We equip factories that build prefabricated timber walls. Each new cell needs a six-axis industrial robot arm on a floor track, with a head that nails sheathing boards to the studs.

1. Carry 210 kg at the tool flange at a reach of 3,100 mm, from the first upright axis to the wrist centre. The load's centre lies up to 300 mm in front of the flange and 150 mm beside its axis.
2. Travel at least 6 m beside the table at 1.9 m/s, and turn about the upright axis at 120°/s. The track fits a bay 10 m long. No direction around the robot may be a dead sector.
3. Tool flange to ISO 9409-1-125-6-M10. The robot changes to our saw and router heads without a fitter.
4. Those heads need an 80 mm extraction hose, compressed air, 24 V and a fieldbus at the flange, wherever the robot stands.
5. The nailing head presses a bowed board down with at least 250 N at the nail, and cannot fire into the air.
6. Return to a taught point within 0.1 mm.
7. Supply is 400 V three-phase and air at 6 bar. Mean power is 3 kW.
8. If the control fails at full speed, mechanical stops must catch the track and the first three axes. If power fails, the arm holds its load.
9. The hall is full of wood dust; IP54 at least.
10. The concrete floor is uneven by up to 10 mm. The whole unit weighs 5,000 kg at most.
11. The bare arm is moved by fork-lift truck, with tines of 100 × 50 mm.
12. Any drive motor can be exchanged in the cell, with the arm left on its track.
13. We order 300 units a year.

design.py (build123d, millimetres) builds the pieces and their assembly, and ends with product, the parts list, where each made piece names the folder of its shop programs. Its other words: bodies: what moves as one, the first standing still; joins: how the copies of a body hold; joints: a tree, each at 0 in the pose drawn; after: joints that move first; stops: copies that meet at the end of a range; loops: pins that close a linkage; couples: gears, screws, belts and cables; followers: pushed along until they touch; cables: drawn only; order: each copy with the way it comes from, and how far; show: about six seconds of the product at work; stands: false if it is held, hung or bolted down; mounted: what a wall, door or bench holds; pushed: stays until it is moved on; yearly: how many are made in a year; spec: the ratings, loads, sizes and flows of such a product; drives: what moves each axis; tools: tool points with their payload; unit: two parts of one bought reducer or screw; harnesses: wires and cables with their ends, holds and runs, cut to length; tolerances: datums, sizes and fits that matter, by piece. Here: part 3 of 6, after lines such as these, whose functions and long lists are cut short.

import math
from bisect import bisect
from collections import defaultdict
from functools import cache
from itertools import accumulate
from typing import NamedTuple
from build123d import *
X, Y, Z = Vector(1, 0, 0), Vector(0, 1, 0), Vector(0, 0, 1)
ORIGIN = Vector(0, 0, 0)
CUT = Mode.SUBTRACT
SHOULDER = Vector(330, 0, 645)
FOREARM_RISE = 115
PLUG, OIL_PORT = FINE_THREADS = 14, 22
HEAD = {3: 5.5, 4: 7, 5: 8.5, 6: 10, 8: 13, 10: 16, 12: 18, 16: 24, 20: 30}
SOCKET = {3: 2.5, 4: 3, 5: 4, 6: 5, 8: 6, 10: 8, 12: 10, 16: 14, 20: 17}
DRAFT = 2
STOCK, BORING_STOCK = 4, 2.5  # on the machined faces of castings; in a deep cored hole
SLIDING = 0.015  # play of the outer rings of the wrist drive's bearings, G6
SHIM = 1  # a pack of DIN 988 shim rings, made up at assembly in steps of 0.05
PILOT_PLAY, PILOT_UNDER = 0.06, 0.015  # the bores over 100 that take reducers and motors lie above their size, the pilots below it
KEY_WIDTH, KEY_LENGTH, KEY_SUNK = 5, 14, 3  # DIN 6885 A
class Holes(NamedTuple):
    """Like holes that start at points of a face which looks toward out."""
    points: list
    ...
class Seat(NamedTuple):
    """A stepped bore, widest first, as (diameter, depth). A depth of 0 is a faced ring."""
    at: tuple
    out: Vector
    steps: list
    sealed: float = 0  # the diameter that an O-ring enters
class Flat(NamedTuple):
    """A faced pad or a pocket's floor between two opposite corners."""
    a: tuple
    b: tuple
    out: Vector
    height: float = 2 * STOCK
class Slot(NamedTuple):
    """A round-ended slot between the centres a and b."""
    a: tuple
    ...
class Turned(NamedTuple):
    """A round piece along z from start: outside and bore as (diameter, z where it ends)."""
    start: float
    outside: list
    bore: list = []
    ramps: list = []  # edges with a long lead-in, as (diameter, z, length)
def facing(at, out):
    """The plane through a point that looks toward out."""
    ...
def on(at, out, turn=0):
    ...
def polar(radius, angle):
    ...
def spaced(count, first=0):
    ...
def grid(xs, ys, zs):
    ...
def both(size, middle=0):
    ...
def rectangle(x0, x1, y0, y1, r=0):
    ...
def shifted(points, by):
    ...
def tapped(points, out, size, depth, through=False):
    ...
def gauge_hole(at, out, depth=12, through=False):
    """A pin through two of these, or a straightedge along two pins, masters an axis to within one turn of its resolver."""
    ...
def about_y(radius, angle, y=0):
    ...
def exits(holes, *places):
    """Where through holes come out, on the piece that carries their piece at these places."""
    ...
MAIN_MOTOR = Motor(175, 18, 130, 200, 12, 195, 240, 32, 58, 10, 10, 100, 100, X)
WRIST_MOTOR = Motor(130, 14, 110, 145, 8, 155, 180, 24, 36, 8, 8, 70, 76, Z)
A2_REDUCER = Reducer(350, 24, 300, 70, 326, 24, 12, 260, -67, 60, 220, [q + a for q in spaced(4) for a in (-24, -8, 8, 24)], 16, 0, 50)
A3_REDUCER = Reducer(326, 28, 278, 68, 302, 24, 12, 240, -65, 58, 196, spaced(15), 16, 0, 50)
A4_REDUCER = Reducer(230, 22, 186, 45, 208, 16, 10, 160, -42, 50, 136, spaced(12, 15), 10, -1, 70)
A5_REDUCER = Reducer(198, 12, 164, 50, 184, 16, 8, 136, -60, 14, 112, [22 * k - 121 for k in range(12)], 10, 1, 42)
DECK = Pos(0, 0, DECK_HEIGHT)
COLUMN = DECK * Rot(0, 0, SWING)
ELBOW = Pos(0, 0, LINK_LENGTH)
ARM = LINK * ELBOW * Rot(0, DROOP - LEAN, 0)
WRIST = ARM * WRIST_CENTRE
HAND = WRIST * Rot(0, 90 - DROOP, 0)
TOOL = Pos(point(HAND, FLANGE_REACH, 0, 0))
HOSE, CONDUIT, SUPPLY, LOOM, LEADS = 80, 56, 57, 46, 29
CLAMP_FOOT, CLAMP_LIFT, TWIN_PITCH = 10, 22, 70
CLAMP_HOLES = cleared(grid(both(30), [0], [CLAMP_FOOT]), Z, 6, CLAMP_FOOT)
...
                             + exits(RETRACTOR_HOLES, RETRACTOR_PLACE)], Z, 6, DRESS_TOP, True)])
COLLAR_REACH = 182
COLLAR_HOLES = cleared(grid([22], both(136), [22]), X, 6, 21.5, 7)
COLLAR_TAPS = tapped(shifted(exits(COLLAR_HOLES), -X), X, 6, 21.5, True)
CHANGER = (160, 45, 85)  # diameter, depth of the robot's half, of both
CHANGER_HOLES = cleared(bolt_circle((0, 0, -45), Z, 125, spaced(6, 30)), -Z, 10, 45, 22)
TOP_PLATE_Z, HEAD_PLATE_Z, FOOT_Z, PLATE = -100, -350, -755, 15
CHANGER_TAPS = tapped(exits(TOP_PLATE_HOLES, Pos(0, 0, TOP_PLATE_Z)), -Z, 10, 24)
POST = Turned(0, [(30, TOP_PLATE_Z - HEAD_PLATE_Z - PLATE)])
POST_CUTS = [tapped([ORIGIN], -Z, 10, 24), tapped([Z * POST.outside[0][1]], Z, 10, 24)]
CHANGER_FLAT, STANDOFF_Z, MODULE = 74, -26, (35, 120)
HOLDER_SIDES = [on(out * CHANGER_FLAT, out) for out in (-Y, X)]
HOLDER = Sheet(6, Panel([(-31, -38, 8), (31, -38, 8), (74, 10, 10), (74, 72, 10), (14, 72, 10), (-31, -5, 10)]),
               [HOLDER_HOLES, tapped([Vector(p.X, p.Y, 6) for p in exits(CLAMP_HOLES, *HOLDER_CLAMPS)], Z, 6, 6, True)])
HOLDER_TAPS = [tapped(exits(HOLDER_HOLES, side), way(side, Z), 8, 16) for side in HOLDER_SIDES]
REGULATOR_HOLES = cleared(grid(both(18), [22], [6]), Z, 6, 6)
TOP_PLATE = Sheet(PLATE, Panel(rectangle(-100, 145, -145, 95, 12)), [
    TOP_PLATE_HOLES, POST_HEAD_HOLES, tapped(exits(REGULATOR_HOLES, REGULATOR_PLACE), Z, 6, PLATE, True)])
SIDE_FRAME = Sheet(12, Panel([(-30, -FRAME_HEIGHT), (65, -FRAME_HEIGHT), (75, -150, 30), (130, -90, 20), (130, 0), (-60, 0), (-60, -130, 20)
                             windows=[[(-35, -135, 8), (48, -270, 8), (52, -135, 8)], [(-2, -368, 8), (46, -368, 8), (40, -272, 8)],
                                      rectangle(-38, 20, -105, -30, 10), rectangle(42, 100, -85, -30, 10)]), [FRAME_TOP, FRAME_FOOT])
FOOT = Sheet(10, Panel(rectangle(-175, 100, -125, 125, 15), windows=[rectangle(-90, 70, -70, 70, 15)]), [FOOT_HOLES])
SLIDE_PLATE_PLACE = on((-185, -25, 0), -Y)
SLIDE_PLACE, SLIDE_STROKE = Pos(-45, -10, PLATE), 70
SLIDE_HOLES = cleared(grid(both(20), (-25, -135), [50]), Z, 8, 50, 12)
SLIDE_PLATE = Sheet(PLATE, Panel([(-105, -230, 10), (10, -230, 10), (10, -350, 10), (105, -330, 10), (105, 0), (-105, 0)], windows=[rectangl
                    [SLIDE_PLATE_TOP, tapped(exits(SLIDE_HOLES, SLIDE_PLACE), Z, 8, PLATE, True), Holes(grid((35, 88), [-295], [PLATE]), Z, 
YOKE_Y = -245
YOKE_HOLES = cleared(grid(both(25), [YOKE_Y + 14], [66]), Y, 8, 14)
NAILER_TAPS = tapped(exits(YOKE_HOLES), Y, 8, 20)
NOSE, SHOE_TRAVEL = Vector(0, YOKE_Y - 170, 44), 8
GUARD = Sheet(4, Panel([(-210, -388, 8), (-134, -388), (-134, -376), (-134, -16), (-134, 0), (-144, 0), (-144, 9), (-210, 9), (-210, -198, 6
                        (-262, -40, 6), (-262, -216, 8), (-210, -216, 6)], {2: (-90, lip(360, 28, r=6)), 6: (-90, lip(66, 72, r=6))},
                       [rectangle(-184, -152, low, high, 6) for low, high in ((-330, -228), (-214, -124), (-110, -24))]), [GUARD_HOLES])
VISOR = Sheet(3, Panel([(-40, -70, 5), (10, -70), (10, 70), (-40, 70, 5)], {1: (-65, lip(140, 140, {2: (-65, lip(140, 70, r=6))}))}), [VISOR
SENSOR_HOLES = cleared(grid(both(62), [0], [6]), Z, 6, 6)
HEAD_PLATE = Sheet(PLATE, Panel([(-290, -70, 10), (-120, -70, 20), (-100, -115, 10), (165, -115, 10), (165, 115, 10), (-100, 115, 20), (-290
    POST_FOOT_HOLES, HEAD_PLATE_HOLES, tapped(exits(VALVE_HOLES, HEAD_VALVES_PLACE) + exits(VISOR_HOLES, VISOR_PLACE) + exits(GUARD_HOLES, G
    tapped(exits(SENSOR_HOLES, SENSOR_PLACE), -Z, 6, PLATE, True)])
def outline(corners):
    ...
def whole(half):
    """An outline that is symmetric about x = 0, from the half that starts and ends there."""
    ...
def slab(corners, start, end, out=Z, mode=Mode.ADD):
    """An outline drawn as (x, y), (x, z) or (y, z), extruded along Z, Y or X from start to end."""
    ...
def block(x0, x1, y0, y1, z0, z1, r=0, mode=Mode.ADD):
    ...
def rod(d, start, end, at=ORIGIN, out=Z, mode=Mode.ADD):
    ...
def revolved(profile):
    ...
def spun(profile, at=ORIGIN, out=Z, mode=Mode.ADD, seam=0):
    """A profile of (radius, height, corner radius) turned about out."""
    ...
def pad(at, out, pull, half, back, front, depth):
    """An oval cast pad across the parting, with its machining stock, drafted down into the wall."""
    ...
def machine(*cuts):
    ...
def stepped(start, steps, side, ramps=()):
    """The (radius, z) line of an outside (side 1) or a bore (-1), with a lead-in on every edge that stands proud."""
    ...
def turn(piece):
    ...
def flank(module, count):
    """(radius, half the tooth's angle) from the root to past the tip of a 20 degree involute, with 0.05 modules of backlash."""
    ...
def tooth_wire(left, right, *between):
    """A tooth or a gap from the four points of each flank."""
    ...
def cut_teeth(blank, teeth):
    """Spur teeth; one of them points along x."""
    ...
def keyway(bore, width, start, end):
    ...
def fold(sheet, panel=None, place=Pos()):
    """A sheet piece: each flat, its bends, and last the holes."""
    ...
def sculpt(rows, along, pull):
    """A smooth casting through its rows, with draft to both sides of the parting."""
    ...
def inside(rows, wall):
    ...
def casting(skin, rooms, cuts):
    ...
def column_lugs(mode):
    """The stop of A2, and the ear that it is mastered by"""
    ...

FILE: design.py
def column_skin():
    with BuildPart() as part:
        spun(COLUMN_RING, seam=180)
        sculpt(COLUMN_ROWS, Z, Y)
        fillet(part.edges(Select.NEW), 18)
        horn = Solid.extrude(facing(Y * HORN_Y[0], -Y) * outline(HORN), Y * (HORN_Y[1] - HORN_Y[0]))
        add(horn.fillet(10, [e for e in horn.edges() if e.bounding_box().size.Y < 1 and e.center().Z > 345]))
        fillet(part.edges(Select.NEW), HORN_BLEND)
        spun([(0, STOCK), (37, STOCK), (39, -60), (0, -60)], ANCHOR, -Y)
        fillet(part.edges(Select.NEW), 8)
        block(-388, -292, 0, 14 + STOCK, 498, 572, 3)
        block(-128, -52, -158, -82, 370, 396 + STOCK, 3)
        loft([Pos(A1_MOTOR_AT * 0.8) * Pos(0, 0, -20) * Rot(0, 0, A1_MOTOR_ANGLE) * outline(rectangle(-80, 80, -80, 80, 40)),
              *(A1_MOTOR_PLACE * Pos(0, 0, z) * outline(rectangle(-90, 90, -90, 90, 18)) for z in (-36, STOCK))], ruled=True)
        slab(DOG, STOP_COVER_PLACE.position.Z + STOP_COVER.thickness + 5, 392)
        column_lugs(Mode.ADD)
    return part.part


def column_rooms():
    with BuildPart() as part:
        loft([Pos(0, 0, z) * outline(rectangle(*sides)) for z, *sides in COLUMN_HOLLOW], ruled=True)
        spun([(0, -200), (252, -200), (252, 17, 10), (172, 17), (178, 260), (0, 260)], SHOULDER, Y, CUT, seam=-80)
        block(48, 130, 92, 166, COLUMN_HOLLOW[0][0], 426, 12)  # the hollow is dry and opens into the motor's recess; its floor shuts A1's gear room
        spun([(0, 200), (217, 200), (217, 246), (179, 246), (179, 288), (186, 291), (186, 294), (208, 294, 6), (204, 366, 20), (59, 366), (59, 388 + STOCK),
              (81, 388 + STOCK), (83, 465), (99, 501), (100, 560), (0, 560)])  # the reducer's seat is padded, so that it feeds past the notches
        loft([Pos(0, 0, z) * outline(rectangle(*sides)) for z, *sides in HORN_PAD], mode=CUT)
        fillet([e for e in part.edges(Select.NEW) if math.hypot(e.center().X, e.center().Y) > CABLE_TUBE.outside[1][0] / 2], 16)
        spun([(0, -48), (70, -48, 6), (70, -28, 8), (29, -28), (29, 20), (0, 20)], A1_MOTOR_AT)
        spun([(0, 66), (26, 66, 6), (30, 100), (0, 100)], ANCHOR, Y)
        rod(PIN - 2 * STOCK, -10, PIN_SEAT - STOCK, ANCHOR, Y)
        spun([(0, -200), (250, -200), (250, -STOCK - 10, 4), (234, -STOCK, 6), (126, -STOCK), (126, STOCK), (31, STOCK), (31, 52 + STOCK), (126, 52 + STOCK), (140, 22, 8), (180, 22, 12),
              (180, 84, 12), (152, 96), (162, 240), (0, 240)], SHOULDER, Y, seam=-80)
        notch = Solid.make_box(40, *NOTCH_SIZE, Plane((222, -NOTCH_SIZE[0] / 2, NOTCH_Z - NOTCH_SIZE[1] / 2)))
        add([Rot(0, 0, angle) * notch.fillet(4, notch.edges()) for angle in spaced(NOTCHES)])
        slab([side_view(SHOULDER + about_y(r, A2_LUG_ANGLES[1] + a)) for r, a in ((200, 0), (289, 0), (293, 12), (293, 26), (293, 40), (200, 40))],
             A2_REAR_Y[0] - 8, A2_REAR_Y[1] + 5, Y)  # the way of the rear buffer
        column_lugs(CUT)
    return part.part


def make_rotating_column():
    return casting(column_skin(), column_rooms(), COLUMN_CUTS + COLUMN_JIG)


def link_skin():
    with BuildPart() as part:
        sculpt(LINK_ROWS, Z, X)
        spun(LINK_HUB, ORIGIN, -Y, seam=-90)
        fillet(part.edges(Select.NEW), 40)
        spun(LINK_HEAD, ELBOW.position, -Y, seam=90)
        fillet(part.edges(Select.NEW), 12)
        lug = facing(Y * (LUG.Y + STOCK), -Y) * outline([(-150, -95), (-150, 95), (-CRANK - 100, 0, 42)])
        add(Rot(0, CRANK_ANGLE, 0) * Solid.extrude(lug, Y * LUG_THICKNESS))
        rod(78, -2 * STOCK, STOCK, LUG, -Y)  # the boss lifts the piston rod clear of the lug
        rod(ROD_WAY, EYE_REACH, CRANK, LUG - Y * EYE_OFFSET, ((ANCHOR - SHOULDER).rotate(Axis.Y, -CRUSHED_LEAN) - LUG).normalized(), CUT)
        stop = Solid.extrude(facing(Y * A2_FRONT_Y[0], -Y) * outline([(140, 105), *seat_edge(A2_PAD_ANGLES[0], 1, 150, NARROW_SEAT[1]), (196, 50, 60)]),
                             Y * (A2_FRONT_Y[1] - A2_FRONT_Y[0]))
        add(stop.fillet(6, [e for e in stop.edges() if e.bounding_box().size.Y < 1 and e.center().X > 155 and e.center().Z > -20]))
        slab(seat_edge(A2_PAD_ANGLES[1], -1, 150, PAD_SEAT[1]) + [side_view(about_y(r, 180 + CRANK_ANGLE)) for r in (PAD_SEAT[1] + 12, 150)], *A2_REAR_Y, Y)
        slab(A3_LUG, A3_WAY_Y, A3_LUG_Y, Y)
        for z in [c.position.Z for c in LINK_CLAMPS]:
            pad((0, LINK_PAD_Y, z), -Y, X, *CLAMP_PAD, 52)
        for p in STANDOFF_POINTS:
            pad((0, LINK_PAD_Y, p.Z), -Y, X, 26, 86, 20, 48)
    return part.part


def link_rooms():
    with BuildPart() as part:
        sculpt([(-85, 170, 305, -80, 80, 3), (10, 155, 345, -118, 118, 4), (150, 152, 362, -118, 118, 4), *inside(LINK_ROWS[6:11], LINK_WALL),
                (1262, 184, 274, -144, 144, 4.5)], Z, X)
        rod(340, 100, 400, ELBOW.position, -Y, CUT)
        rod(2 * (PAD_SEAT[1] + 10 + LINK_WALL), 100, LINK_WALL - A3_WAY_Y, ELBOW.position, -Y, CUT)
        spun(rectangle(PAD_SEAT[0] - 6, PAD_SEAT[1] + 10, 120, -A3_WAY_Y, 5), ELBOW.position, -Y, seam=90)
        slab(A3_LUG, A3_WAY_Y - 1, A3_LUG_Y + 1, Y, CUT)
        slab([(*corner, 10) for corner in A3_LUG_CORE], A3_WAY_Y - 2 * LINK_WALL, A3_LUG_Y - CORED_FLOOR, Y)
        for z in [c.position.Z for c in LINK_CLAMPS]:
            pad((0, LINK_PAD_Y + CORED_FLOOR + STOCK, z), -Y, X, *(size - LINK_WALL for size in CLAMP_PAD), 36)
        sculpt([(-106, 180, 256, -54, 54, 2.4), (-80, 170, 304, -80, 80, 3)], Z, X)  # the wall keeps its thickness round the hub's core hole
        spun([(0, 145), (168, 145, 6), (140, 200, 50), (0, 214)], ORIGIN, -Y, seam=-90)
        rod(90, -170, 0, (0, -268, 0))  # core holes
        rod(80, 120, 220, (0, 0, 985), -Y)
        spun([(0, 0), (172, 0), (172, 48), (146, 48), (146, 72), (153, 72), (153, 130, 6), (0, 130)], ORIGIN, -Y)
        spun([(0, 205 + STOCK), (112, 205 + STOCK), (120, 185, 8), (152, 185, 10), (158, 320), (0, 320)], ELBOW.position, -Y, seam=90)
        rod(A3_REDUCER.carrier - 2 * STOCK, 150, 170 - STOCK, ELBOW.position, -Y)
        add(A2_PADS[1] * Solid.make_box(PAD_LENGTH + 10, 80, PAD_HEIGHT, Plane((-PAD_LENGTH / 2 - 5, -40, 0))))  # room for the rear buffer
        notch = Solid.make_box(20, 14, 22, Plane((184, -34, -11)))  # round the hub
        add([Rot(0, angle, 0) * notch for angle in spaced(A2_REDUCER.count) if abs(angle - 15) > 20 and abs(angle - 180 - CRANK_ANGLE) > 30])
    return part.part


def make_link_arm():
    return casting(link_skin(), link_rooms(), LINK_CUTS + LINK_JIG)


def arm_skin():
    with BuildPart() as part:
        sculpt(ARM_ROWS, X, -Y)
        spun(ARM_HUB, ORIGIN, Y, seam=90)
        fillet(part.edges(Select.NEW), 20)
        slab([(-85, -140), (-15, -262, 20), (75, -140)], -138, -104, Y)  # the lug that A3 is mastered by
        waist = side_view(about_y(PAD_SEAT[0] + 4, sum(A3_PAD_ANGLES) / 2 + 180), 150)
        slab([*seat_edge(A3_PAD_ANGLES[0], 1, *PAD_SEAT), *seat_edge(A3_PAD_ANGLES[1], -1, *PAD_SEAT[::-1]), waist], A3_RIB_Y, -100, Y)  # the rib between its buffers
        for x in DRESS_PADS:
            pad((x, 0, DRESS_Z), Z, Y, 32, 48, 48, 22)
    return part.part

def arm_rooms():
    with BuildPart() as part:
        sculpt([(-174, -58, 236, -128, 128, 3.9), *inside(ARM_ROWS[1:6], ARM_WALL), (950, 0, 218, -100, 100, 2.2), (A4_WALL.X - 15, 17, 209, -92, 92, 2)], X, -Y)
        rod(290, -20, 38, out=Y)  # the hub's wall is thick enough to feed the reducer's seat
        rod(322, -170, -27, out=Y, mode=CUT)  # walls round the reducer, its input, the motor and the gear chamber
        rod(350, -170, -101, out=Y, mode=CUT)
        rod(92, -40, 50, out=Y, mode=CUT)
        rod(284, 41, 170, out=Y, mode=CUT)
        block(110, 310, -150, -88, -20, 205, 12, CUT)  # the wall is thicker under the buffers' rib, which is hollow
        slab([(*corner, 10) for corner in stop_lug(A3_PAD_ANGLES[0] - 15, A3_PAD_ANGLES[1] + 15, ORIGIN, (212, 260))], A3_RIB_Y + ARM_WALL, -80, Y)
        slab([(0, -110, 58), (166, 225, 58), (-166, 225, 58)], -230, -127, X, CUT)
        block(-230, -127, -100, 100, 200, 245, mode=CUT)
        rod(104, -140, -96, (0, 0, FOREARM_RISE), X, CUT)
        rod(36, -SPUR_PORTS[1].depth - 10, 0, SPUR_PORTS[1].points[0], SPUR_PORTS[1].out, CUT)  # round the drain
        slab([(0, -82, 46), (146, 213, 46), (-146, 213, 46)], -230, -150, X)
        slab(rectangle(-90, 90, 140, 221, 34), -230, -150, X)  # the chamber's roof is no thicker than its sides can feed
        rod(60, -160, -90, (0, 0, FOREARM_RISE), X)
        rod(67, -99, 200, (0, 0, FOREARM_RISE), X)
        spun([(0, -30), (46, -30), (46, STOCK), (60, STOCK), (62, 0), (85, 0), (85, 85), (0, 85)], A4_WALL, X)
        spun([(0, -170), (160, -170), (160, -116), (135, -116), (135, -92), (142, -92), (142, -40, 3), (34, -40), (34, 75 + STOCK), (126, 75 + STOCK, 5),
              (134, 160), (0, 160)], ORIGIN, Y, seam=90)
    return part.part


def make_arm():
    return casting(arm_skin(), arm_rooms(), ARM_CUTS + ARM_JIG)


def wrist_skin():
    with BuildPart() as part:
        spun(WRIST_PROFILE, ORIGIN, X)
        spun([(0, -58 - STOCK), (44, -58 - STOCK), (62, -40, 30), (64, 10, 4), (78, 12, 4), (78, 45 + STOCK), (0, 45 + STOCK)], ORIGIN, Y)
    return part.part


def notches(radius, start, end, angles):
    """Round a rim of the wrist, about y."""
    add([Rot(0, angle, 0) * Solid.make_box(12, end - start, 12, Plane((radius, start, -6))) for angle in angles])


def wrist_rooms():
    with BuildPart() as part:
        rod(NECK_BORE - 2 * BORING_STOCK, -300, -16, out=X)
        spun([(0, -80), (23, -80), (23, -34), (42, -34, 8), (42, 26), (37, 27), (37, 70), (0, 70)], ORIGIN, Y)
        notches(72, 4, 22, range(-110, 111, 22))
    return part.part


def make_wrist_body():
    return casting(wrist_skin(), wrist_rooms(), WRIST_CUTS + WRIST_JIG)


def cheek(less=0):
    """The outline of the gear cheek and its cover."""
    big, small, span = CHEEK_RADII[0] - less, CHEEK_RADII[1] - less, X * 2 * CROSS_PITCH
    angle = math.degrees(math.acos((big - small) / span.X))
    return Face(Wire([Edge.make_three_point_arc(polar(big, angle), X * -big, polar(big, -angle)), Edge.make_line(polar(big, -angle), span + polar(small, -angle)),
                      Edge.make_three_point_arc(*(span + polar(small, a) for a in (-angle, 0, angle))), Edge.make_line(span + polar(small, angle), polar(big, angle))]))


def swing_skin():
    with BuildPart() as part:
        extrude(facing(Y * -CHEEK_GAP, -Y) * cheek(), CHEEK_FACE + STOCK - CHEEK_GAP, dir=-Y)
        fillet(part.faces().sort_by(Axis.Y)[-1].edges(), 8)
        spun([(0, 58), (DRUM / 2, 58, 8), (DRUM / 2, 101 + STOCK), (0, 101 + STOCK)], ORIGIN, Y, seam=180)
        yoke = Solid.extrude(facing(Y * -110, -Y) * outline(BRIDGE), Y * 220)
        yoke += Solid.extrude(facing(Y * 60, -Y) * outline(rectangle(20, 170, -99, 99)), Y * 49)
        add(yoke & on(ORIGIN, X, 90) * revolved([(0, 0), (104, 0), (98, 175), (0, 175)]))
        spun([(0, -STOCK), (SLEEVE_BOSS[0], -STOCK), (*SLEEVE_BOSS, 8), (0, SLEEVE_BOSS[1])], (2 * CROSS_PITCH, -CHEEK_GAP, 0), Y)
        spun([(0, 148), (100, 148, 10), (100, 171), (97, 174), (100, 177), (100, 196 + STOCK), (0, 196 + STOCK)], ORIGIN, X)
    return part.part


def swing_rooms():
    with BuildPart() as part:
        rod(A5_REDUCER.pilot - 2 * STOCK, 40, 120, out=Y)
        rod(82, 55, 120, out=-Y)
        spun([(0, -120), (37, -120), (37, -58 - STOCK), (23, -58 - STOCK), (23, -20), (0, -20)], (2 * CROSS_PITCH, 0, 0), Y)
        slab([(85, 0, 28), (136, -68, 8), (158, -68, 8), (158, 68, 8), (136, 68, 8)], -35, 52, Y)
        slab([(87, 0, 28), (113, -37, 10), (158, -37, 8), (158, 37, 8), (113, 37, 10)], 30, 80, Y)
        spun([(0, 150), (34, 150), (34, 165 + STOCK), (75, 165 + STOCK), (75, 220), (0, 220)], ORIGIN, X)
        notches(DRUM / 2 - 5, 91, 110, spaced(A5_REDUCER.count, 180 / A5_REDUCER.count))
    return part.part


def make_swing_frame():
    return casting(swing_skin(), swing_rooms(), SWING_CUTS + SWING_JIG)


def cover_skin():
    with BuildPart() as part:
        loft([Pos(0, 0, -2) * cheek(), Pos(0, 0, COVER_HEIGHT) * cheek(2)], ruled=True)
        fillet(part.faces().sort_by(Axis.Z)[-1].edges(), 14)
    return part.part


def cover_rooms():
    with BuildPart() as part:
        loft([Pos(0, 0, -6) * cheek(21), Pos(0, 0, COVER_HEIGHT - 7) * cheek(24)], ruled=True)
        fillet(part.faces().sort_by(Axis.Z)[-1].edges(), 6)
    return part.part


COVER_CUTS = [Flat((-84, -84, 0), (194, 84, 0), -Z), COVER_HOLES, *COVER_PORTS, gauge_hole((A5_GAUGE, 0, 0), -Z, COVER_HEIGHT, True)]


def make_gear_cover():
    return casting(cover_skin(), cover_rooms(), COVER_CUTS)


def tapered(x, y, r, start, end, at=Pos()):
    """A rounded box that narrows upward by the draft."""
    less = (end - start) * math.tan(math.radians(DRAFT))
    loft([at * Pos(0, 0, z) * outline(rectangle(*both(x - k), *both(y - k), r - k)) for z, k in ((start, 0), (end, less))], ruled=True)


def hood_skin():
    with BuildPart() as part:
        tapered(134, 149, 16, 4 - HOOD_DEPTH, 2)
        tapered(BOX_HALF, 158, 10, -2 - HOOD_DEPTH, HOOD_FLANGE - HOOD_DEPTH)
        fillet(part.edges(Select.NEW), 4)
    return part.part


def hood_rooms():
    x, y, *_ = HOOD_GASKET
    with BuildPart() as part:
        tapered(134 - HOOD_WALL, 149 - HOOD_WALL, 10, -HOOD_DEPTH, -HOOD_WALL)  # the sides are as thick as the face that they feed
        fillet(part.faces().sort_by(Axis.Z)[-1].edges(), 3)
        tapered(x + 1, y + 1, 5, -4 - HOOD_DEPTH, GASKET_REBATE - HOOD_DEPTH)
        for place in INLETS.values():
            tapered(18.5, 33.5, 3, -12, 4, place)
    return part.part


def make_connector_hood():
    return casting(hood_skin(), hood_rooms(), HOOD_CUTS)


# ================================================================ Turned, milled and sheet pieces
def turned_piece(piece, *cuts, teeth=()):
    with BuildPart() as part:
        turn(piece)
        machine(*cuts)
        blank = part.part
        for row in teeth:
            cut_teeth(blank, row)
    return part.part


def sheet_piece(sheet):
    with BuildPart() as part:
        fold(sheet)
    return part.part


def keyed_gear(piece, teeth, slot, *cuts):
    with BuildPart() as part:
        turn(piece)
        keyway(*slot)
        machine(*cuts)
        cut_teeth(part.part, teeth)
    return part.part


def make_track_pinion():
    return keyed_gear(TRACK_PINION, TRACK_TEETH, TRACK_KEYWAY)


def make_a1_pinion():
    return keyed_gear(A1_PINION, A1_TEETH, A1_PINION_KEYWAY, A1_RUN_OUT)


def make_centre_gear():
    return turned_piece(CENTRE_GEAR, CENTRE_GEAR_HOLES, teeth=[CENTRE_TEETH])


def make_cable_tube():
    return turned_piece(CABLE_TUBE, CABLE_TUBE_HOLES)


def make_tube_liner():
    with BuildPart() as part:
        spun(TUBE_LINER)
        add([Rot(0, 0, angle) * Solid.make_box(20, 2, 45, Plane((50, -1, -240))) for angle in spaced(8, 20)], mode=CUT)
    return part.part


def make_motor_pinion(axis):
    return keyed_gear(PINIONS[axis], PINION_TEETH[axis], PINION_KEYWAY, PINION_RUN_OUT)


def make_gear_wheel(axis):
    return turned_piece(WHEELS[axis], teeth=[WHEEL_TEETH[axis], spline_of(axis, WHEELS[axis])])


def make_drive_tube(axis):
    d, wall = TUBES[axis]
    with BuildPart() as part:
        with BuildSketch():
            Circle(d / 2)
            Circle(d / 2 - wall, mode=CUT)
        extrude(amount=TUBE_LENGTH[axis])
    return part.part


def spline_bore(axis):
    """The broached outline of a hub: its straight flanks touch the shaft's teeth at the pitch circle, with 0.02 of play a side."""
    count = SPLINE_COUNT[axis]
    pitch, half = flank(SPLINE_MODULE, count)[2]
    touch, along = polar(pitch, half + math.degrees(0.02 / pitch)), polar(1, half - 20)
    reach = [math.sqrt(touch.dot(along) ** 2 - pitch ** 2 + r ** 2) - touch.dot(along) for r in (HUB_BORE[axis] / 2 - 0.1, pitch + 1.2 * SPLINE_MODULE)]
    side = [touch + along * length for length in reach]
    return [tuple(p.rotate(Axis.Z, a))[:2] for a in spaced(count) for p in [Vector(q.X, -q.Y) for q in side] + side[::-1]]


@cache
def make_spline_hub(axis):
    with BuildPart() as part:
        turn(HUBS[axis])
        slab(spline_bore(axis), 0, HUB_TEETH, mode=CUT)
    return part.part


def make_a5_shaft():
    return turned_piece(A5_SHAFT, LARGE_KEY, teeth=[spline_of(5, A5_SHAFT)])


def make_a6_shaft():
    return turned_piece(A6_SHAFT, SMALL_KEY, teeth=[spline_of(6, A6_SHAFT)])


def make_bearing_cartridge():
    return turned_piece(CARTRIDGE, CARTRIDGE_HOLES)


@cache
def make_bearing_sleeve():
    return turned_piece(SLEEVE, SLEEVE_HOLES)


@cache
def make_cross_shaft():
    return turned_piece(CROSS_SHAFT, SMALL_KEY, CROSS_KEY, CROSS_TAP)


@cache
def make_cross_gear():
    return keyed_gear(CROSS_GEAR, CROSS_TEETH, CROSS_KEYWAY)


def make_idler_gear():
    return turned_piece(IDLER, teeth=[CROSS_TEETH])


def make_idler_post():
    return turned_piece(IDLER_POST)


def make_drum_cap():
    with BuildPart() as part:
        spun(CAP_OUTSIDE + [(0, CAP_BORE[-1][1]), (CAP_BORE[-1][0] / 2, CAP_BORE[-1][1])] + stepped(CAP_OUTSIDE[0][1], CAP_BORE, -1)[-3::-1])
        machine(CAP_HOLES, *CAP_PORTS)
    return part.part


def make_tool_flange():
    return turned_piece(TOOL_FLANGE, FLANGE_TAPS, FLANGE_PIN, FLANGE_HOLES, FLANGE_GAUGE)


MOTOR_PLATE_CUTS = [*[Seat(at, -Z, [(WRIST_MOTOR.pilot + PILOT_PLAY, PLATE_THICKNESS + 0.5)]) for at in MOTOR_AT.values()],
                    Seat((0, 0, PLATE_THICKNESS), Z, [(35 + SLIDING, 10.2 + SHIM), (26, 13.5)]), PLATE_HOLES, PLATE_DOWELS,
                    tapped(exits(WRIST_MOTOR.holes, *WRIST_MOTOR_PLACES.values()), -Z, 8, 13)]


def make_motor_plate():
    with BuildPart() as part:
        slab(PLATE_OUTLINE, 0, PLATE_THICKNESS)
        machine(*MOTOR_PLATE_CUTS)
    return part.part


def make_drive_bracket():
    with BuildPart() as part:
        block(*BRACKET_SIZE, 0, BRACKET_THICKNESS)
        machine(*BRACKET_CUTS, BRACKET_TAPS, BRACKET_TOOLING, ECCENTRIC_LOCK, ECCENTRIC_TAP)
    return part.part


def make_eccentric_ring():
    return turned_piece(ECCENTRIC, ECCENTRIC_BORE, ECCENTRIC_HOLES, *SPANNER_HOLES)


@cache
def make_end_stop():
    with BuildPart() as part:
        Box(*STOP_SIZE, align=(Align.CENTER, Align.CENTER, Align.MIN))
        machine(STOP_BORE)
        machine(STOP_HOLES)
    return part.part


def make_stop_slider():
    with BuildPart() as part:
        Box(SLIDER_SIZE.X, SLIDER_SIZE.Y, SLIDER_NOSE.Z, align=(Align.CENTER, Align.CENTER, Align.MIN))
        machine(*SLIDER_CUTS, *pad_taps(SLIDER_PADS))
    return part.part


def make_barrel():
    return turned_piece(BARREL, *BARREL_CUTS, PORT_TAP)


def make_barrel_cap():
    return turned_piece(BARREL_CAP, *BARREL_CAP_CUTS)


def make_gland():
    return turned_piece(GLAND, GLAND_HOLES)


def make_piston_rod():
    return turned_piece(PISTON_ROD, *PISTON_ROD_CUTS)


def make_piston():
    return turned_piece(PISTON)


@cache
def make_pivot_pin():
    return turned_piece(PIVOT_PIN)


@cache
def make_pin_spacer():
    return turned_piece(PIN_SPACER)


@cache
def make_profile_spacer():
    return turned_piece(SPACER)


@cache
def make_head_post():
    return turned_piece(POST, *POST_CUTS)


def make_pipe_profile():
    with BuildPart() as part:
        slab(PROFILE_SECTION, *PROFILE_SPAN)
        machine(*PROFILE_CUTS)
    return part.part


def make_link_pipe():
    with BuildPart() as part:
        rod(HOSE, *PIPE_SPAN)
        rod(PIPE_BORE, *PIPE_SPAN, mode=CUT)
    return part.part


def make_pipe_elbow():
    with BuildPart() as part:
        with BuildLine():
            FilletPolyline(*ELBOW_PATH, radius=ELBOW_RADIUS)
        with BuildSketch(Plane(ELBOW_PATH[0])):
            Circle(HOSE / 2)
            Circle(HOSE / 2 - PIPE_WALL, mode=CUT)
        sweep()
    return part.part


def make_hose_guide():
    length, width = GUIDE_SIZE
    with BuildPart() as part:
        slab([(-width / 2, 0), (width / 2, 0), (width / 2, width + 6, 40), (-width / 2, width + 6, 40)], -length / 2, length / 2, X)
        slab(rectangle(-60, 60, -width / 2, width / 2, 8), 0, GUIDE_HOLES.depth)
        spun([(0, -36), (52, -36), (45, -18, 30), (45, 18, 30), (52, 36), (0, 36)], (0, 0, 64), X, CUT)
        machine(GUIDE_HOLES)
    return part.part


def box_skin():
    x, y, height = BOX_SIZE
    with BuildPart() as part:
        slab(rectangle(-x, x, -y, y, 12), -2, height + 2)
    return part.part


def box_rooms():
    x, y, height = BOX_SIZE
    with BuildPart() as part:
        block(BOX_WALL - x, x - BOX_WALL, BOX_WALL - y, y - BOX_WALL, 10, height + 20, 4)
        for p in LID_HOLES.points:
            rod(18, 0, height + 20, (p.X, p.Y, 0), mode=CUT)
        for p in BOARD_HOLES.points:
            rod(9, 0, BOARD_Z + 2, (p.X, p.Y, 0), mode=CUT)
    return part.part


def make_resolver_box():
    return casting(box_skin(), box_rooms(), BOX_CUTS)


def make_resolver_board():
    with BuildPart() as part:
        Box(*BOARD_SIZE, align=(Align.CENTER, Align.CENTER, Align.MIN))
        machine(BOARD_HOLES)
    return part.part


@cache
def make_sleeper():
    return sheet_piece(SLEEPER)


@cache
def make_chain_tray():
    return sheet_piece(TRAY)


def make_tray_end():
    return sheet_piece(TRAY_END)


@cache
def make_glide_rail():
    return sheet_piece(GLIDE_RAIL)


def make_drag_plate():
    return sheet_piece(DRAG_PLATE)


def make_side_cover():
    return sheet_piece(SIDE_COVER)


def make_stop_cover():
    return sheet_piece(STOP_COVER)


def make_conduit_shelf():
    return sheet_piece(CONDUIT_SHELF)


def make_mast():
    return sheet_piece(MAST)


def make_box_lid():
    return sheet_piece(BOX_LID)


def make_dress_plate():
    return sheet_piece(DRESS_PLATE)


def make_dress_wall():
    return sheet_piece(WALL)


def make_conduit_cowl():
    return sheet_piece(COWL)

def make_top_plate():
    return sheet_piece(TOP_PLATE)


@cache
def make_clamp_plate():
    return sheet_piece(HOLDER)


def make_head_plate():
    return sheet_piece(HEAD_PLATE)


@cache
def make_side_frame():
    return sheet_piece(SIDE_FRAME)


def make_slide_plate():
    return sheet_piece(SLIDE_PLATE)


def make_nailer_guard():
    return sheet_piece(GUARD)


def make_pressure_foot():
    return sheet_piece(FOOT)


def make_sensor_visor():
    return sheet_piece(VISOR)


# ================================================================ Bought parts
@cache
def make_screw(d, length):
    """ISO 4762."""
    with BuildPart() as part:
        rod(d, -length, 0)
        spun([(0, 0), (HEAD[d] / 2, 0), (HEAD[d] / 2, 0.9 * d), (HEAD[d] / 2 - 0.1 * d, d), (0, d)])
        with BuildSketch(Plane.XY.offset(d)):
            RegularPolygon(SOCKET[d] / 2, 6, major_radius=False)
        extrude(amount=-0.55 * d, mode=CUT)
    return part.part


@cache
def make_ring(bore, outside, width):
    with BuildPart() as part:
        rod(outside, 0, width)
        rod(bore, 0, width, mode=CUT)
    return part.part


def make_shim(name):
    bore, outside = SHIMS[name]
    return make_ring(bore + 0.1, outside - 0.1, SHIM)


@cache
def make_bearing_ring(kind, outer):
    """The inner ring carries the row of balls, drawn as a bead."""
    bore, outside, width = BEARINGS[kind]
    race, ball, play = (bore + 0.32 * (outside - bore)) / 2, 0.16 * (outside - bore), 0.03 * outer
    with BuildPart() as part:
        spun(rectangle(*((race + play, outside / 2) if outer else (bore / 2, race)), 0, width))
        with Locations((0, 0, width / 2)):
            Torus(race, 0.8 * ball + play, mode=CUT if outer else Mode.ADD)
    return part.part


@cache
def make_key():
    with BuildPart() as part:
        slab(rectangle(*both(KEY_WIDTH / 2), *both(KEY_LENGTH / 2), KEY_WIDTH / 2), -KEY_SUNK, KEY_WIDTH - KEY_SUNK, X)
    return part.part


@cache
def make_dowel(d, length):
    """ISO 2338."""
    with BuildPart() as part:
        rod(d, 0, length)
        chamfer(part.edges().filter_by(GeomType.CIRCLE), d / 10)
    return part.part


@cache
def make_set_screw(d, length):
    """A headless screw or plug, down from z = 0."""
    with BuildPart() as part:
        turn(Turned(-length, [(d, 0)]))
        with BuildSketch():
            RegularPolygon(d / 4, 6, major_radius=False)
        extrude(amount=-0.35 * d, mode=CUT)
    return part.part


def eight_sided(across):
    return [(*tuple(polar(across / 2 / math.cos(math.pi / 8), a))[:2], 6) for a in spaced(8, 22.5)]


@cache
def make_motor_housing(m):
    with BuildPart() as part:
        slab(rectangle(*both(m.square / 2), *both(m.square / 2), m.square / 10), 0, m.flange)
        slab(eight_sided(m.square - 2), m.flange, m.body)
        rod(m.pilot - PILOT_UNDER, -4, 0)
        rod(m.square - 16, m.flange + 2, m.body, mode=CUT)
        rod(m.shaft + 3.06, -4, m.flange + 2, mode=CUT)  # front bearing
        machine(m.holes)
    return part.part


@cache
def make_motor_stator(m):
    start = m.flange + 2
    with BuildPart() as part:
        rod(m.square - 16, start + 16, start + 16 + m.stack)
        spun(rectangle(m.rotor / 2 + 4, m.square / 2 - 16, start, start + m.stack + 32, 5))  # winding heads
        rod(m.rotor + 1.2, start, m.body, mode=CUT)
    return part.part


@cache
def make_motor_rotor(m):
    start = m.flange + 18
    with BuildPart() as part:
        turn(Turned(-m.shaft_length, [(m.shaft, -4), (m.shaft + 3, m.flange + 2.1), (m.shaft + 12, start), (m.rotor, start + m.stack),
                                      (m.shaft + 12, start + m.stack + 17.9), (m.shaft - 2, m.body), (12, m.body + 16)]))
        slab(rectangle(*both(m.key / 2), 4 - m.shaft_length, -7, m.key / 2), 0, m.shaft / 2 + 3, X)  # key, DIN 6885 A
        machine(m.shaft_tap)
    return part.part


@cache
def make_motor_brake(m):
    start = m.flange + 36 + m.stack
    return turned_piece(Turned(start, [(m.square - 40, m.body - 10), (m.square - 16, m.body)], [(m.shaft - 1.94, m.body)]))


@cache
def make_motor_resolver(m):
    with BuildPart() as part:
        block(*both(m.square / 2 - 18), *both(m.square / 2 - 24), m.body - 10, m.length, 9)
        block(*both(m.square), *both(m.square), m.body - 10, m.body, mode=CUT)
        rod(12.6, m.body, m.body + 18, mode=CUT)
        for side, d in ((1, 36 if m is MAIN_MOTOR else 26), (-1, 20)):
            rod(d, -22, 0, m.socket(side), m.plugs_out)
    return part.part


def make_reducer_case(r):
    """Its lip seal sits at the end where the carrier takes the next link: the back on A5, the front elsewhere."""
    neck, room, seal = r.carrier + 0.05, r.carrier + 12, r.carrier + 14
    middle = [(neck, 8 - r.depth), (room, r.thickness - 10)]
    bore = [(seal, 6 - r.depth), *middle, (neck, r.thickness)] if r.hub_from > 0 else [*middle, (neck, r.thickness - 6), (seal, r.thickness)]
    with BuildPart() as part:
        turn(Turned(-r.depth, [(r.pilot - PILOT_UNDER, -12), (r.pilot - 4.7, -8), (r.pilot - PILOT_UNDER, 0), (r.flange, r.thickness)], bore))
        machine(r.holes)
    return part.part


def make_reducer_carrier(r, *bore):
    """The output, with the room of its discs and main bearings; bore: its steps from the back."""
    with BuildPart() as part:
        turn(Turned(r.back, [(r.carrier - PILOT_UNDER, 8.05 - r.depth), (r.carrier + 11.9, r.thickness - 10.05), (r.carrier - PILOT_UNDER, r.front)], bore))
        machine(r.hub_holes)
    return part.part


def make_lip_seal(r):
    with BuildPart() as part:
        low, inner, outer = -r.depth if r.hub_from > 0 else r.thickness - 6, (r.carrier - PILOT_UNDER) / 2, r.carrier / 2 + 7
        spun([(inner, low), (inner + 1.5, low), (inner + 2.5, low + 4), (outer - 2, low + 4), (outer - 2, low), (outer, low), (outer, low + 6), (inner + 1, low + 6)])
    return part.part


def make_o_ring(r):
    return make_round_seal(r.pilot - 4.7, 3, -10)


def make_round_seal(bore, cord, z):
    with BuildPart() as part:
        with Locations((0, 0, z)):
            Torus((bore + cord) / 2, cord / 2)
    return part.part


def make_a1_input():
    return turned_piece(A1_INPUT, A1_INPUT_TAPS)


def make_a4_input():
    return turned_piece(A4_INPUT_SHAFT, teeth=[spline_of(4, A4_INPUT_SHAFT)])


def make_socket_input(steps, start, mouth, out):
    """The input gear of A2 or A3, with a keyed socket for the motor's shaft."""
    with BuildPart() as part:
        turn(Turned(start, steps))
        span = sorted((mouth, mouth - out * 50))
        rod(MAIN_MOTOR.shaft, *span, mode=CUT)
        keyway(MAIN_MOTOR.shaft, MAIN_MOTOR.key, *span)
    return part.part


def make_keyed_input(piece, d, middle):
    """The input of a wrist reducer, with its key."""
    with BuildPart() as part:
        turn(piece)
        add(Pos(d / 2, 0, middle) * make_key())
    return part.part


@cache
def make_mitre_gear(count, width, bore, hub, back):
    """Module 2; the apex is the origin and a tooth points along x."""
    slant, across, heel = count * math.sqrt(2), Vector(1, 0, -1).normalized(), Vector(count, 0, count)
    toe, root = 1 - width / slant, heel - across * 2.5
    points = flank(2, slant)
    points[0] = (points[0][0] - 0.5, points[0][1])
    back_cone = Plane(heel - across * slant, x_dir=across, z_dir=heel)
    with BuildPart() as part:
        spun([(bore / 2, root.Z * toe), (root.X * toe, root.Z * toe), (root.X + 0.2, root.Z + 0.2), (root.X - 2, root.Z + 3), (hub / 2, root.Z + 3),
              (hub / 2, back), (bore / 2, back)], seam=180 / count)
        tooth = Solid.make_loft([tooth_wire(*([back_cone.from_local_coords(polar(r, side * a)) * size for r, a in points] for side in (-1, 1)))
                                 for size in (1, toe + 0.01)], True)
        add([Rot(0, 0, a) * tooth for a in spaced(count)])
        keyway(bore, KEY_WIDTH, 0, back)
    return part.part


@cache
def make_guide_rail():
    half = RAIL_WIDTH / 2
    with BuildPart() as part:
        slab(whole([(0, 0), (half, 0), (half, 12), (half - 6, 18), (half - 6, 23), (half, 29), (half, RAIL_HEIGHT), (0, RAIL_HEIGHT)]), *both(RAIL_LENGTH / 2), Y)
        machine(RAIL_HOLES)
    return part.part


@cache
def make_guide_block():
    half = RAIL_WIDTH / 2 + 0.03
    with BuildPart() as part:
        block(*both(BLOCK_WIDTH / 2), *both(BLOCK_LENGTH / 2), 10, BLOCK_HEIGHT, 2)
        slab(whole([(0, 0), (half, 0), (half, 12), (half - 6, 18), (half - 6, 23), (half, 29), (half, RAIL_HEIGHT + 0.05), (0, RAIL_HEIGHT)]), *both(80), Y, CUT)
        machine(BLOCK_TAPS)
    return part.part


def make_rack():
    module = TRACK_TEETH.module
    pitch, slope = math.pi * module, math.tan(math.radians(20))
    first = DRIVE_Y - TRACK_MIDDLE - pitch * math.floor((DRIVE_Y - TRACK_MIDDLE + RACK_LENGTH / 2) / pitch - 0.5)
    gap = [(pitch / 4 + module * slope, RACK_SIZE), (pitch / 4 - 1.25 * module * slope, RACK_SIZE - 2.25 * module)]
    teeth = [(first + k * pitch + y, z) for k in range(int(RACK_LENGTH / pitch) - 1) for y, z in [(-y, z) for y, z in gap] + gap[::-1]]
    with BuildPart() as part:
        block(-30, -6, *both(RACK_LENGTH / 2), 0, RACK_HOLES.depth)
        machine(RACK_HOLES)
        side = Wire.make_polygon([(RACK_LENGTH / 2, RACK_SIZE), (RACK_LENGTH / 2, 0), (-RACK_LENGTH / 2, 0), (-RACK_LENGTH / 2, RACK_SIZE)] + teeth)
        add(Solid.extrude(facing(X * -6, X) * Face(side), X * 36))
    return part.part


@cache
def make_buffer():
    with BuildPart() as part:
        slab(rectangle(*both(PAD_LENGTH / 2), *both(PAD_WIDTH / 2), 4), 0, PAD_HEIGHT)
        fillet(part.faces().sort_by(Axis.Z)[-1].edges(), 2)
        machine(PAD_HOLES)
    return part.part


@cache
def make_shock_absorber():  # body and plunger are one solid, at rest
    collar = ABSORBER_REACH - ABSORBER_STROKE - 10
    return turned_piece(Turned(-ABSORBER_BODY, [(ABSORBER, 0), (76, collar), (20, collar + ABSORBER_STROKE), (48, ABSORBER_REACH)]))


@cache
def make_absorber_nut():
    with BuildPart() as part:
        add(make_ring(ABSORBER, 80, 10))
        add([Rot(0, 0, a) * Solid.make_box(6, 8, 10, Plane((37, -4, 0))) for a in spaced(4, 45)], mode=CUT)
    return part.part


@cache
def make_glide_strip():
    end, top = GLIDE_STRIP.Y / 2, GLIDE_STRIP.Z / 2
    with BuildPart() as part:
        slab(whole([(0, -top), (end, -top), (end, top - 3), (end - 20, top), (0, top)]), -GLIDE_STRIP.X, 0, X)
        machine(STRIP_TAPS)
    return part.part


def make_hood_gasket():
    x, y, width, height = HOOD_GASKET
    with BuildPart() as part:
        slab(rectangle(-x, x, -y, y, 5), 0, height)
        slab(rectangle(*both(x - width), *both(y - width)), 0, height, mode=CUT)
    return part.part


def make_gearbox_case():
    with BuildPart() as part:
        slab(rectangle(-72, 72, -72, 72, 12), RING_FLANGE, RING_FLANGE + 30)
        turn(Turned(-26, [(109.96, RING_FLANGE), (140, GEARBOX_LENGTH - 34)]))
        slab(rectangle(*both(MAIN_MOTOR.square / 2), *both(MAIN_MOTOR.square / 2), 18), GEARBOX_LENGTH - 34, GEARBOX_LENGTH)
        for d, start, end in ((45.06, -26, 30), (110, 30, 70), (50.06, 70, 144), (62, 78, 88), (MAIN_MOTOR.pilot, 144, GEARBOX_LENGTH)):
            rod(d, start, end, mode=CUT)
        machine(GEARBOX_TAPS, GEARBOX_MOTOR_TAPS)
    return part.part


def make_gearbox_output():
    with BuildPart() as part:
        turn(Turned(-GEARBOX_SHAFT, [(40, 44 - GEARBOX_SHAFT), (45, 30.05), (109, 69.95)]))
        block(0, 23, -6, 6, 3 - GEARBOX_SHAFT, 41 - GEARBOX_SHAFT)
        machine(GEARBOX_SHAFT_TAP)
    return part.part


def make_energy_chain():
    """Its links roll off in the tray; here they are one solid that rides on the carriage."""
    count = round(CHAIN_PATH.length / CHAIN_PITCH)
    pins, half, high = [CHAIN_PATH @ (k / count) for k in range(count + 1)], CHAIN_WIDTH / 2, CHAIN_HEIGHT / 2
    with BuildPart() as part:
        links = []
        for k, (a, b) in enumerate(zip(pins, pins[1:])):
            place = Plane((a + b) / 2, x_dir=b - a, z_dir=X)
            for z in (-half + k % 2 * 3, half - 12 - k % 2 * 3):
                links.append(place * Solid.extrude(Pos(0, 0, z) * outline(rectangle(-62, 62, 2 - high, high - 2, 30)), Z * 12))
            links += [place * Solid.make_box(44, 12, CHAIN_WIDTH - 12, Plane((-22, y, 6 - half))) for y in (-high, high - 12)]
            links += [place * Solid.make_box(20, 70, 3, Plane((-10, -35, DUCT_X + DUCT / 2 + 1)))] * (k % 2)  # separator
        block(-half, half, CHAIN_MOVING - 70, CHAIN_MOVING - 30, *both(high, CHAIN_TOP))  # end link, with the strain relief
        for d, x in ((SUPPLY, SUPPLY_X), (DUCT, DUCT_X)):
            rod(d, 0, CHAIN_MOVING - 30, (x, 0, CHAIN_TOP), Y, CUT)
        add(links)
        machine(CHAIN_TAPS)
    return part.part


def make_chain_bracket():
    half = CHAIN_WIDTH / 2
    with BuildPart() as part:
        slab(rectangle(-132, 132, -20, 20, 6), 0, CHAIN_ANCHOR_HOLES.depth)
        for x in both(half + 4.2):
            block(x - 4, x + 4, -20, 70, 0, CHAIN_HEIGHT)
        block(-half - 8, half + 8, -50, -18, 0, CHAIN_HEIGHT)  # strain relief
        for d, x in ((SUPPLY, SUPPLY_X), (DUCT, DUCT_X)):
            rod(d, -50, 0, (x, 0, CHAIN_HEIGHT / 2), Y, CUT)
        machine(CHAIN_ANCHOR_HOLES)
    return part.part


@cache
def make_rod_end():  # eye and ball are one solid that turns on the pin
    with BuildPart() as part:
        rod(92, *both(EYE_WIDTH / 2 - 2.5), out=X)
        rod(47, *both(EYE_WIDTH / 2), out=X)
        spun([(0, 34), (11, 34), (19, 49), (19, EYE_REACH), (12, EYE_REACH), (12, EYE_REACH + 30), (0, EYE_REACH + 30)])
        rod(PIN, *both(EYE_WIDTH), out=X, mode=CUT)
    return part.part


def make_accumulator():
    neck = PORT_FACE.Z
    with BuildPart() as part:
        rod(31, PORT_WASHER, 20, PORT_FACE, Y)
        rod(42, 8, PORT_WASHER + BANJO_EYE, PORT_FACE, Y)
        spun([(0, 115), (BOTTLE_RADIUS, 115, 42), (BOTTLE_RADIUS, neck - 31, 36), (19, neck - 23), (19, neck), (0, neck)], BOTTLE)
        spun([(0, 81), (30, 81, 3), (30, 105, 3), (8, 105), (8, 117), (0, 117)], BOTTLE)  # pressure gauge
        rod(OIL_PORT + 0.2, 0, BANJO_GRIP, PORT_FACE, Y, CUT)
        rod(30, -10, 10, BOTTLE + Z * neck, Y, CUT)  # oil ways
        rod(14, neck - 45, neck, BOTTLE, Z, CUT)
    return part.part


def make_banjo_screw():
    outlet = BOTTLE.Y - PORT_FACE.Y
    with BuildPart() as part:
        with BuildSketch(Plane.XY.offset(BANJO_GRIP)):
            RegularPolygon(16, 6, major_radius=False)
        extrude(amount=10)
        rod(OIL_PORT, -12, BANJO_GRIP)
        rod(14, -12, outlet + 6, mode=CUT)
        rod(10, -OIL_PORT, OIL_PORT, Z * outlet, Y, CUT)
    return part.part


def make_guide_band():
    with BuildPart() as part:
        add(make_ring(77, 79.96, 9.7))
        block(0, 41, -1, 1, 0, 10, mode=CUT)
    return part.part


def make_breather():
    return turned_piece(Turned(-8, [(10, 0), (15, 4), (12, 12)]))


def make_accumulator_clip():
    eyes = ((ORIGIN, BARREL.outside[0][0]), (BOTTLE, 2 * BOTTLE_RADIUS))
    with BuildPart() as part:
        block(-24, 24, 0, BOTTLE.Y, 0, 25)
        for at, d in eyes:
            rod(d + 5, 0, 25, at)
        for at, d in eyes:
            rod(d, 0, 25, at, mode=CUT)
    return part.part


@cache
def make_clamp(bore, *offsets):  # its hinge and catch are left out
    with BuildPart() as part:
        slab(rectangle(-42, 42, -20, 20, 8), 0, CLAMP_FOOT)
        block(-16, 16, offsets[0] - 14, offsets[-1] + 14, 4, CLAMP_LIFT + 4)
        for y in offsets:
            spun(rectangle(bore / 2 - 1, bore / 2 + 11, -18, 18, 3), clamp_eye(Pos(), bore, y), X)
        for y in offsets:
            rod(bore, -20, 20, clamp_eye(Pos(), bore, y), X, CUT)
        machine(CLAMP_HOLES)
    return part.part


def make_wrist_collar(side):
    """The upper (1) or lower (-1) half shell."""
    with BuildPart() as part:
        spun([(A4_REDUCER.flange / 2, 1), (131, 1, 3), (131, 58, 14), (96, 64), (96, 58), (A4_REDUCER.flange / 2, 50)], seam=90)
        for p in COLLAR_HOLES.points:
            block(-22, 22, p.Y - 14, p.Y + 14, 6, 38, 4)
        block(*both(200, -199.5 * side), -200, 200, 0, 70, mode=CUT)
        if side > 0:
            block(125, COLLAR_REACH - 44, -16, 16, 6, 40)
        machine(COLLAR_HOLES if side > 0 else COLLAR_TAPS)
    return part.part


def make_conduit_holder():
    with BuildPart() as part:
        spun(rectangle(CONDUIT / 2, 44, 2, 44, 5), X * COLLAR_REACH)
    return part.part


@cache
def make_hose_band():
    with BuildPart() as part:
        rod(HOSE + 10, -36, 0)
        block(HOSE / 2, HOSE / 2 + 16, -14, 14, -26, -10, 3)
        rod(HOSE, -36, 0, mode=CUT)
    return part.part


def make_hose_stub():
    return turned_piece(Turned(-STUB_DROP, [(DUCT, 0), (134, 6), (HOSE, STUB_HEIGHT)], [(DUCT - 4, 4), (PIPE_BORE, STUB_HEIGHT)]), STUB_HOLES)


def make_swivel_housing():  # its balls and lip seal are left out
    with BuildPart() as part:
        turn(SWIVEL_HOUSING)
        block(44, 70, *both(SWIVEL_LOCK.depth), -34, -12)
        block(0, 70, -1, 1, SWIVEL_HOUSING.start, -10, mode=CUT)  # the collar's slit, and the cut that frees its two halves
        block(0, 70, -50, 50, -12, -10, mode=CUT)
        machine(SWIVEL_LOCK, SWIVEL_TAP)
    return part.part


def make_swivel_spigot():
    return turned_piece(SWIVEL_SPIGOT)


@cache
def make_inlet():
    with BuildPart() as part:
        slab(rectangle(-22, 22, -46.5, 46.5, 4), 0, INLET_HOLES.depth)
        slab(rectangle(-21.5, 21.5, -36.5, 36.5, 4), 0, 26)
        slab(rectangle(-17, 17, -32, 32, 3), -14, 0)
        machine(INLET_HOLES)
    return part.part


@cache
def make_grommet():  # its insert has a hole for each cable; they are drawn as one
    return turned_piece(Turned(-BOX_WALL - 3, [(36, -BOX_WALL), (GROMMET_HOLE, 0), (38, 5)], [(17, 5)]))


@cache
def make_valve_terminal():
    with BuildPart() as part:
        block(-130, 130, -48, 48, 0, VALVE_HOLES.depth, 2)
        block(-108, 108, -48, 48, 4, 34, 2)
        block(-108, -36, -46, 46, 30, 62, 4)  # bus node
        for k in range(7):
            block(20 * k - 32, 20 * k - 14, -44, 30, 30, 66)
        machine(VALVE_HOLES)
    return part.part


def make_junction_box():
    with BuildPart() as part:
        block(-78, 78, -72, 72, 0, 82, 4)
        block(-79, 79, -73, 73, 78, 100, 5)
        slab(rectangle(-97, 97, -14, 14, 5), 0, JUNCTION_HOLES.depth)
        for x in both(20):
            rod(18, 70, 92, (x, 0, 40), Y)  # cable gland and air fitting of the wrist's conduit
        machine(JUNCTION_HOLES)
        for p in grid(both(68), both(62), [100]):  # the lid's sunk screws
            rod(10, -5, 0, p, mode=CUT)
            rod(7, -5, -2, p)
    return part.part


def make_spring_reel():
    with BuildPart() as part:
        spun([(0, 0), (108, 0, 8), (108, 84, 20), (76, 88), (72, 96, 4), (14, 96), (14, 101), (0, 101)])
        block(40, 128, -80, -10, 10, 72, 10)
        machine(REEL_TAPS)
    return part.part


def make_retractor():
    with BuildPart() as part:
        slab(rectangle(-14, 14, -62, 62, 8), 0, RETRACTOR_HOLES.depth)
        spun([(0, 0), (42, 0), (42, 90, 10), (0, 90)])
        machine(RETRACTOR_HOLES)
    return part.part


def make_beacon():
    with BuildPart() as part:
        slab(rectangle(-38, 38, -20, 20, 10), 0, BEACON_HOLES.depth)
        spun([(0, 0), (16, 0), (16, 36), (22, 44), (32, 60, 10), (32, 112, 28), (0, 112)])
        machine(BEACON_HOLES)
    return part.part


def make_changer_master():
    d, depth, bottom = CHANGER
    pin = FLANGE_PIN.points[0]  # the pilot centres it, so the dowel lies in a slot
    with BuildPart() as part:
        turn(Turned(-depth, [(d, 0), (FLANGE_RECESS - 0.04, 6)]))
        add([side * Solid.make_box(d, d, 20, Plane((-d / 2, -d / 2, 0))) for side in HOLDER_SIDES], mode=CUT)
        block(*both(MODULE[0]), 72, MODULE[1], -depth, -6, 3)
        block(-200, -105, -128, -32, 1 - bottom, 8, 6)  # extraction coupling: it opens downward for the cell's saw and router, and stays shut on this head
        block(-120, -66, -50, -15, 1 - depth, -6)
        machine(CHANGER_HOLES, Slot(pin - X, pin + X, Z, FLANGE_PIN.d + 0.03, FLANGE_PIN.depth), *HOLDER_TAPS)
    return part.part


def make_changer_plate():
    d, top, bottom = CHANGER
    with BuildPart() as part:
        rod(d, -bottom, -top)
        block(*both(MODULE[0]), 72, MODULE[1], 4 - bottom, -top, 3)
        machine(Holes(shifted(CHANGER_HOLES.points, Z * (top - bottom)), -Z, 18, bottom - top), CHANGER_TAPS)
    return part.part


def make_air_regulator():
    with BuildPart() as part:
        slab(rectangle(-28, 28, -20, 32, 4), 0, REGULATOR_HOLES.depth)
        block(-28, 28, -60, -4, 0, 48, 5)
        spun([(0, -80), (22, -80, 16), (22, 20), (17, 20), (17, 84, 4), (0, 84)], Y * -32)
        machine(REGULATOR_HOLES)
    return part.part


def make_stud_sensor():
    with BuildPart() as part:
        slab(rectangle(-72, 72, -16, 16, 5), 0, SENSOR_HOLES.depth)
        block(-50, 50, -22, 22, 0, 110, 5)
        machine(SENSOR_HOLES)
    return part.part


def make_slide_body():
    with BuildPart() as part:
        block(-58, 58, -160, 0, 0, 50, 3)
        for x, d in ((-42, 20), (0, 16), (42, 20)):
            rod(d + 0.06, -160, -4, (x, 0, 25), Y, CUT)
        rod(25.06, -100, SLIDE_STROKE - 88, Z * 25, Y, CUT)
        machine(SLIDE_HOLES)
    return part.part


def make_slide_yoke():
    with BuildPart() as part:
        block(-56, 56, YOKE_Y, YOKE_Y + 14, 3, 80, 2)
        for x, d in ((-42, 20), (0, 16), (42, 20)):
            rod(d, YOKE_Y + 5, -88, (x, 0, 25), Y)
        rod(25, -100, -88, Z * 25, Y)
        machine(YOKE_HOLES)
    return part.part


def make_nailer():
    with BuildPart() as part:
        block(-42, 42, YOKE_Y - 60, YOKE_Y, 4, 84, 6)
        spun([(0, 0), (10, 0), (10, 20), (13, 20), (13, 24), (10, 24), (10, 42), (30, 58), (36, 115), (0, 115)], NOSE, Y)
        spun([(0, -22), (80, -22, 8), (80, 22, 8), (0, 22)], (-72, YOKE_Y - 72, -102), X)  # coil magazine
        slab([(-82, -70), (-62, -70), (10, 38), (-8, 50)], YOKE_Y - 120, YOKE_Y - 90, Y)
        machine(NAILER_TAPS)
    return part.part


def make_nose_shoe():
    with BuildPart() as part:
        slab(rectangle(-80, 26, *both(28, NOSE.Z), 22), NOSE.Y - SHOE_TRAVEL, NOSE.Y, Y)
        chamfer(part.faces().sort_by(Axis.Y)[0].edges(), 3)
        spun([(0, 0), (24, 0), (18, 32), (0, 32)], NOSE, Y)
        rod(20.1, -SHOE_TRAVEL, 32, NOSE, Y, CUT)
        rod(26.4, 20 - SHOE_TRAVEL, 24, NOSE, Y, CUT)
    return part.part


# ================================================================ Where everything goes
GEARBOX = DECK * GEARBOX_PLACE
RING_FRAME = DECK * BRACKET_PLACE * Pos(THROW, 0, 0)
GEARS = ARM * GEAR_CASE
NECK_LINE = WRIST * BACKWARD
GLAND_FRAME, PISTON_FRAME, PORT_FRAME = BALANCER * GLAND_PLACE, BALANCER_ROD * PISTON_PLACE, BALANCER * on(PORT_FACE, Y)
MAST_FRAME = COLUMN * MAST_PLACE
BOX = MAST_FRAME * BOX_PLACE
SHELF_FRAME = COLUMN * SHELF_PLACE
HOOD_FRAME = DECK * HOOD_PLACE
WALL_FRAME = DRESS * WALL_PLACE
TOP = TOOL * Pos(0, 0, TOP_PLATE_Z)
HEAD_FRAME = TOOL * Pos(0, 0, HEAD_PLATE_Z)
SLIDE = HEAD_FRAME * SLIDE_PLATE_PLACE * SLIDE_PLACE
SWIVEL = COLUMN * Pos(ELBOW_PATH[0])
SLEEVES = [WRIST * CROSS_PLACES[0], HAND * CROSS_PLACES[1]]
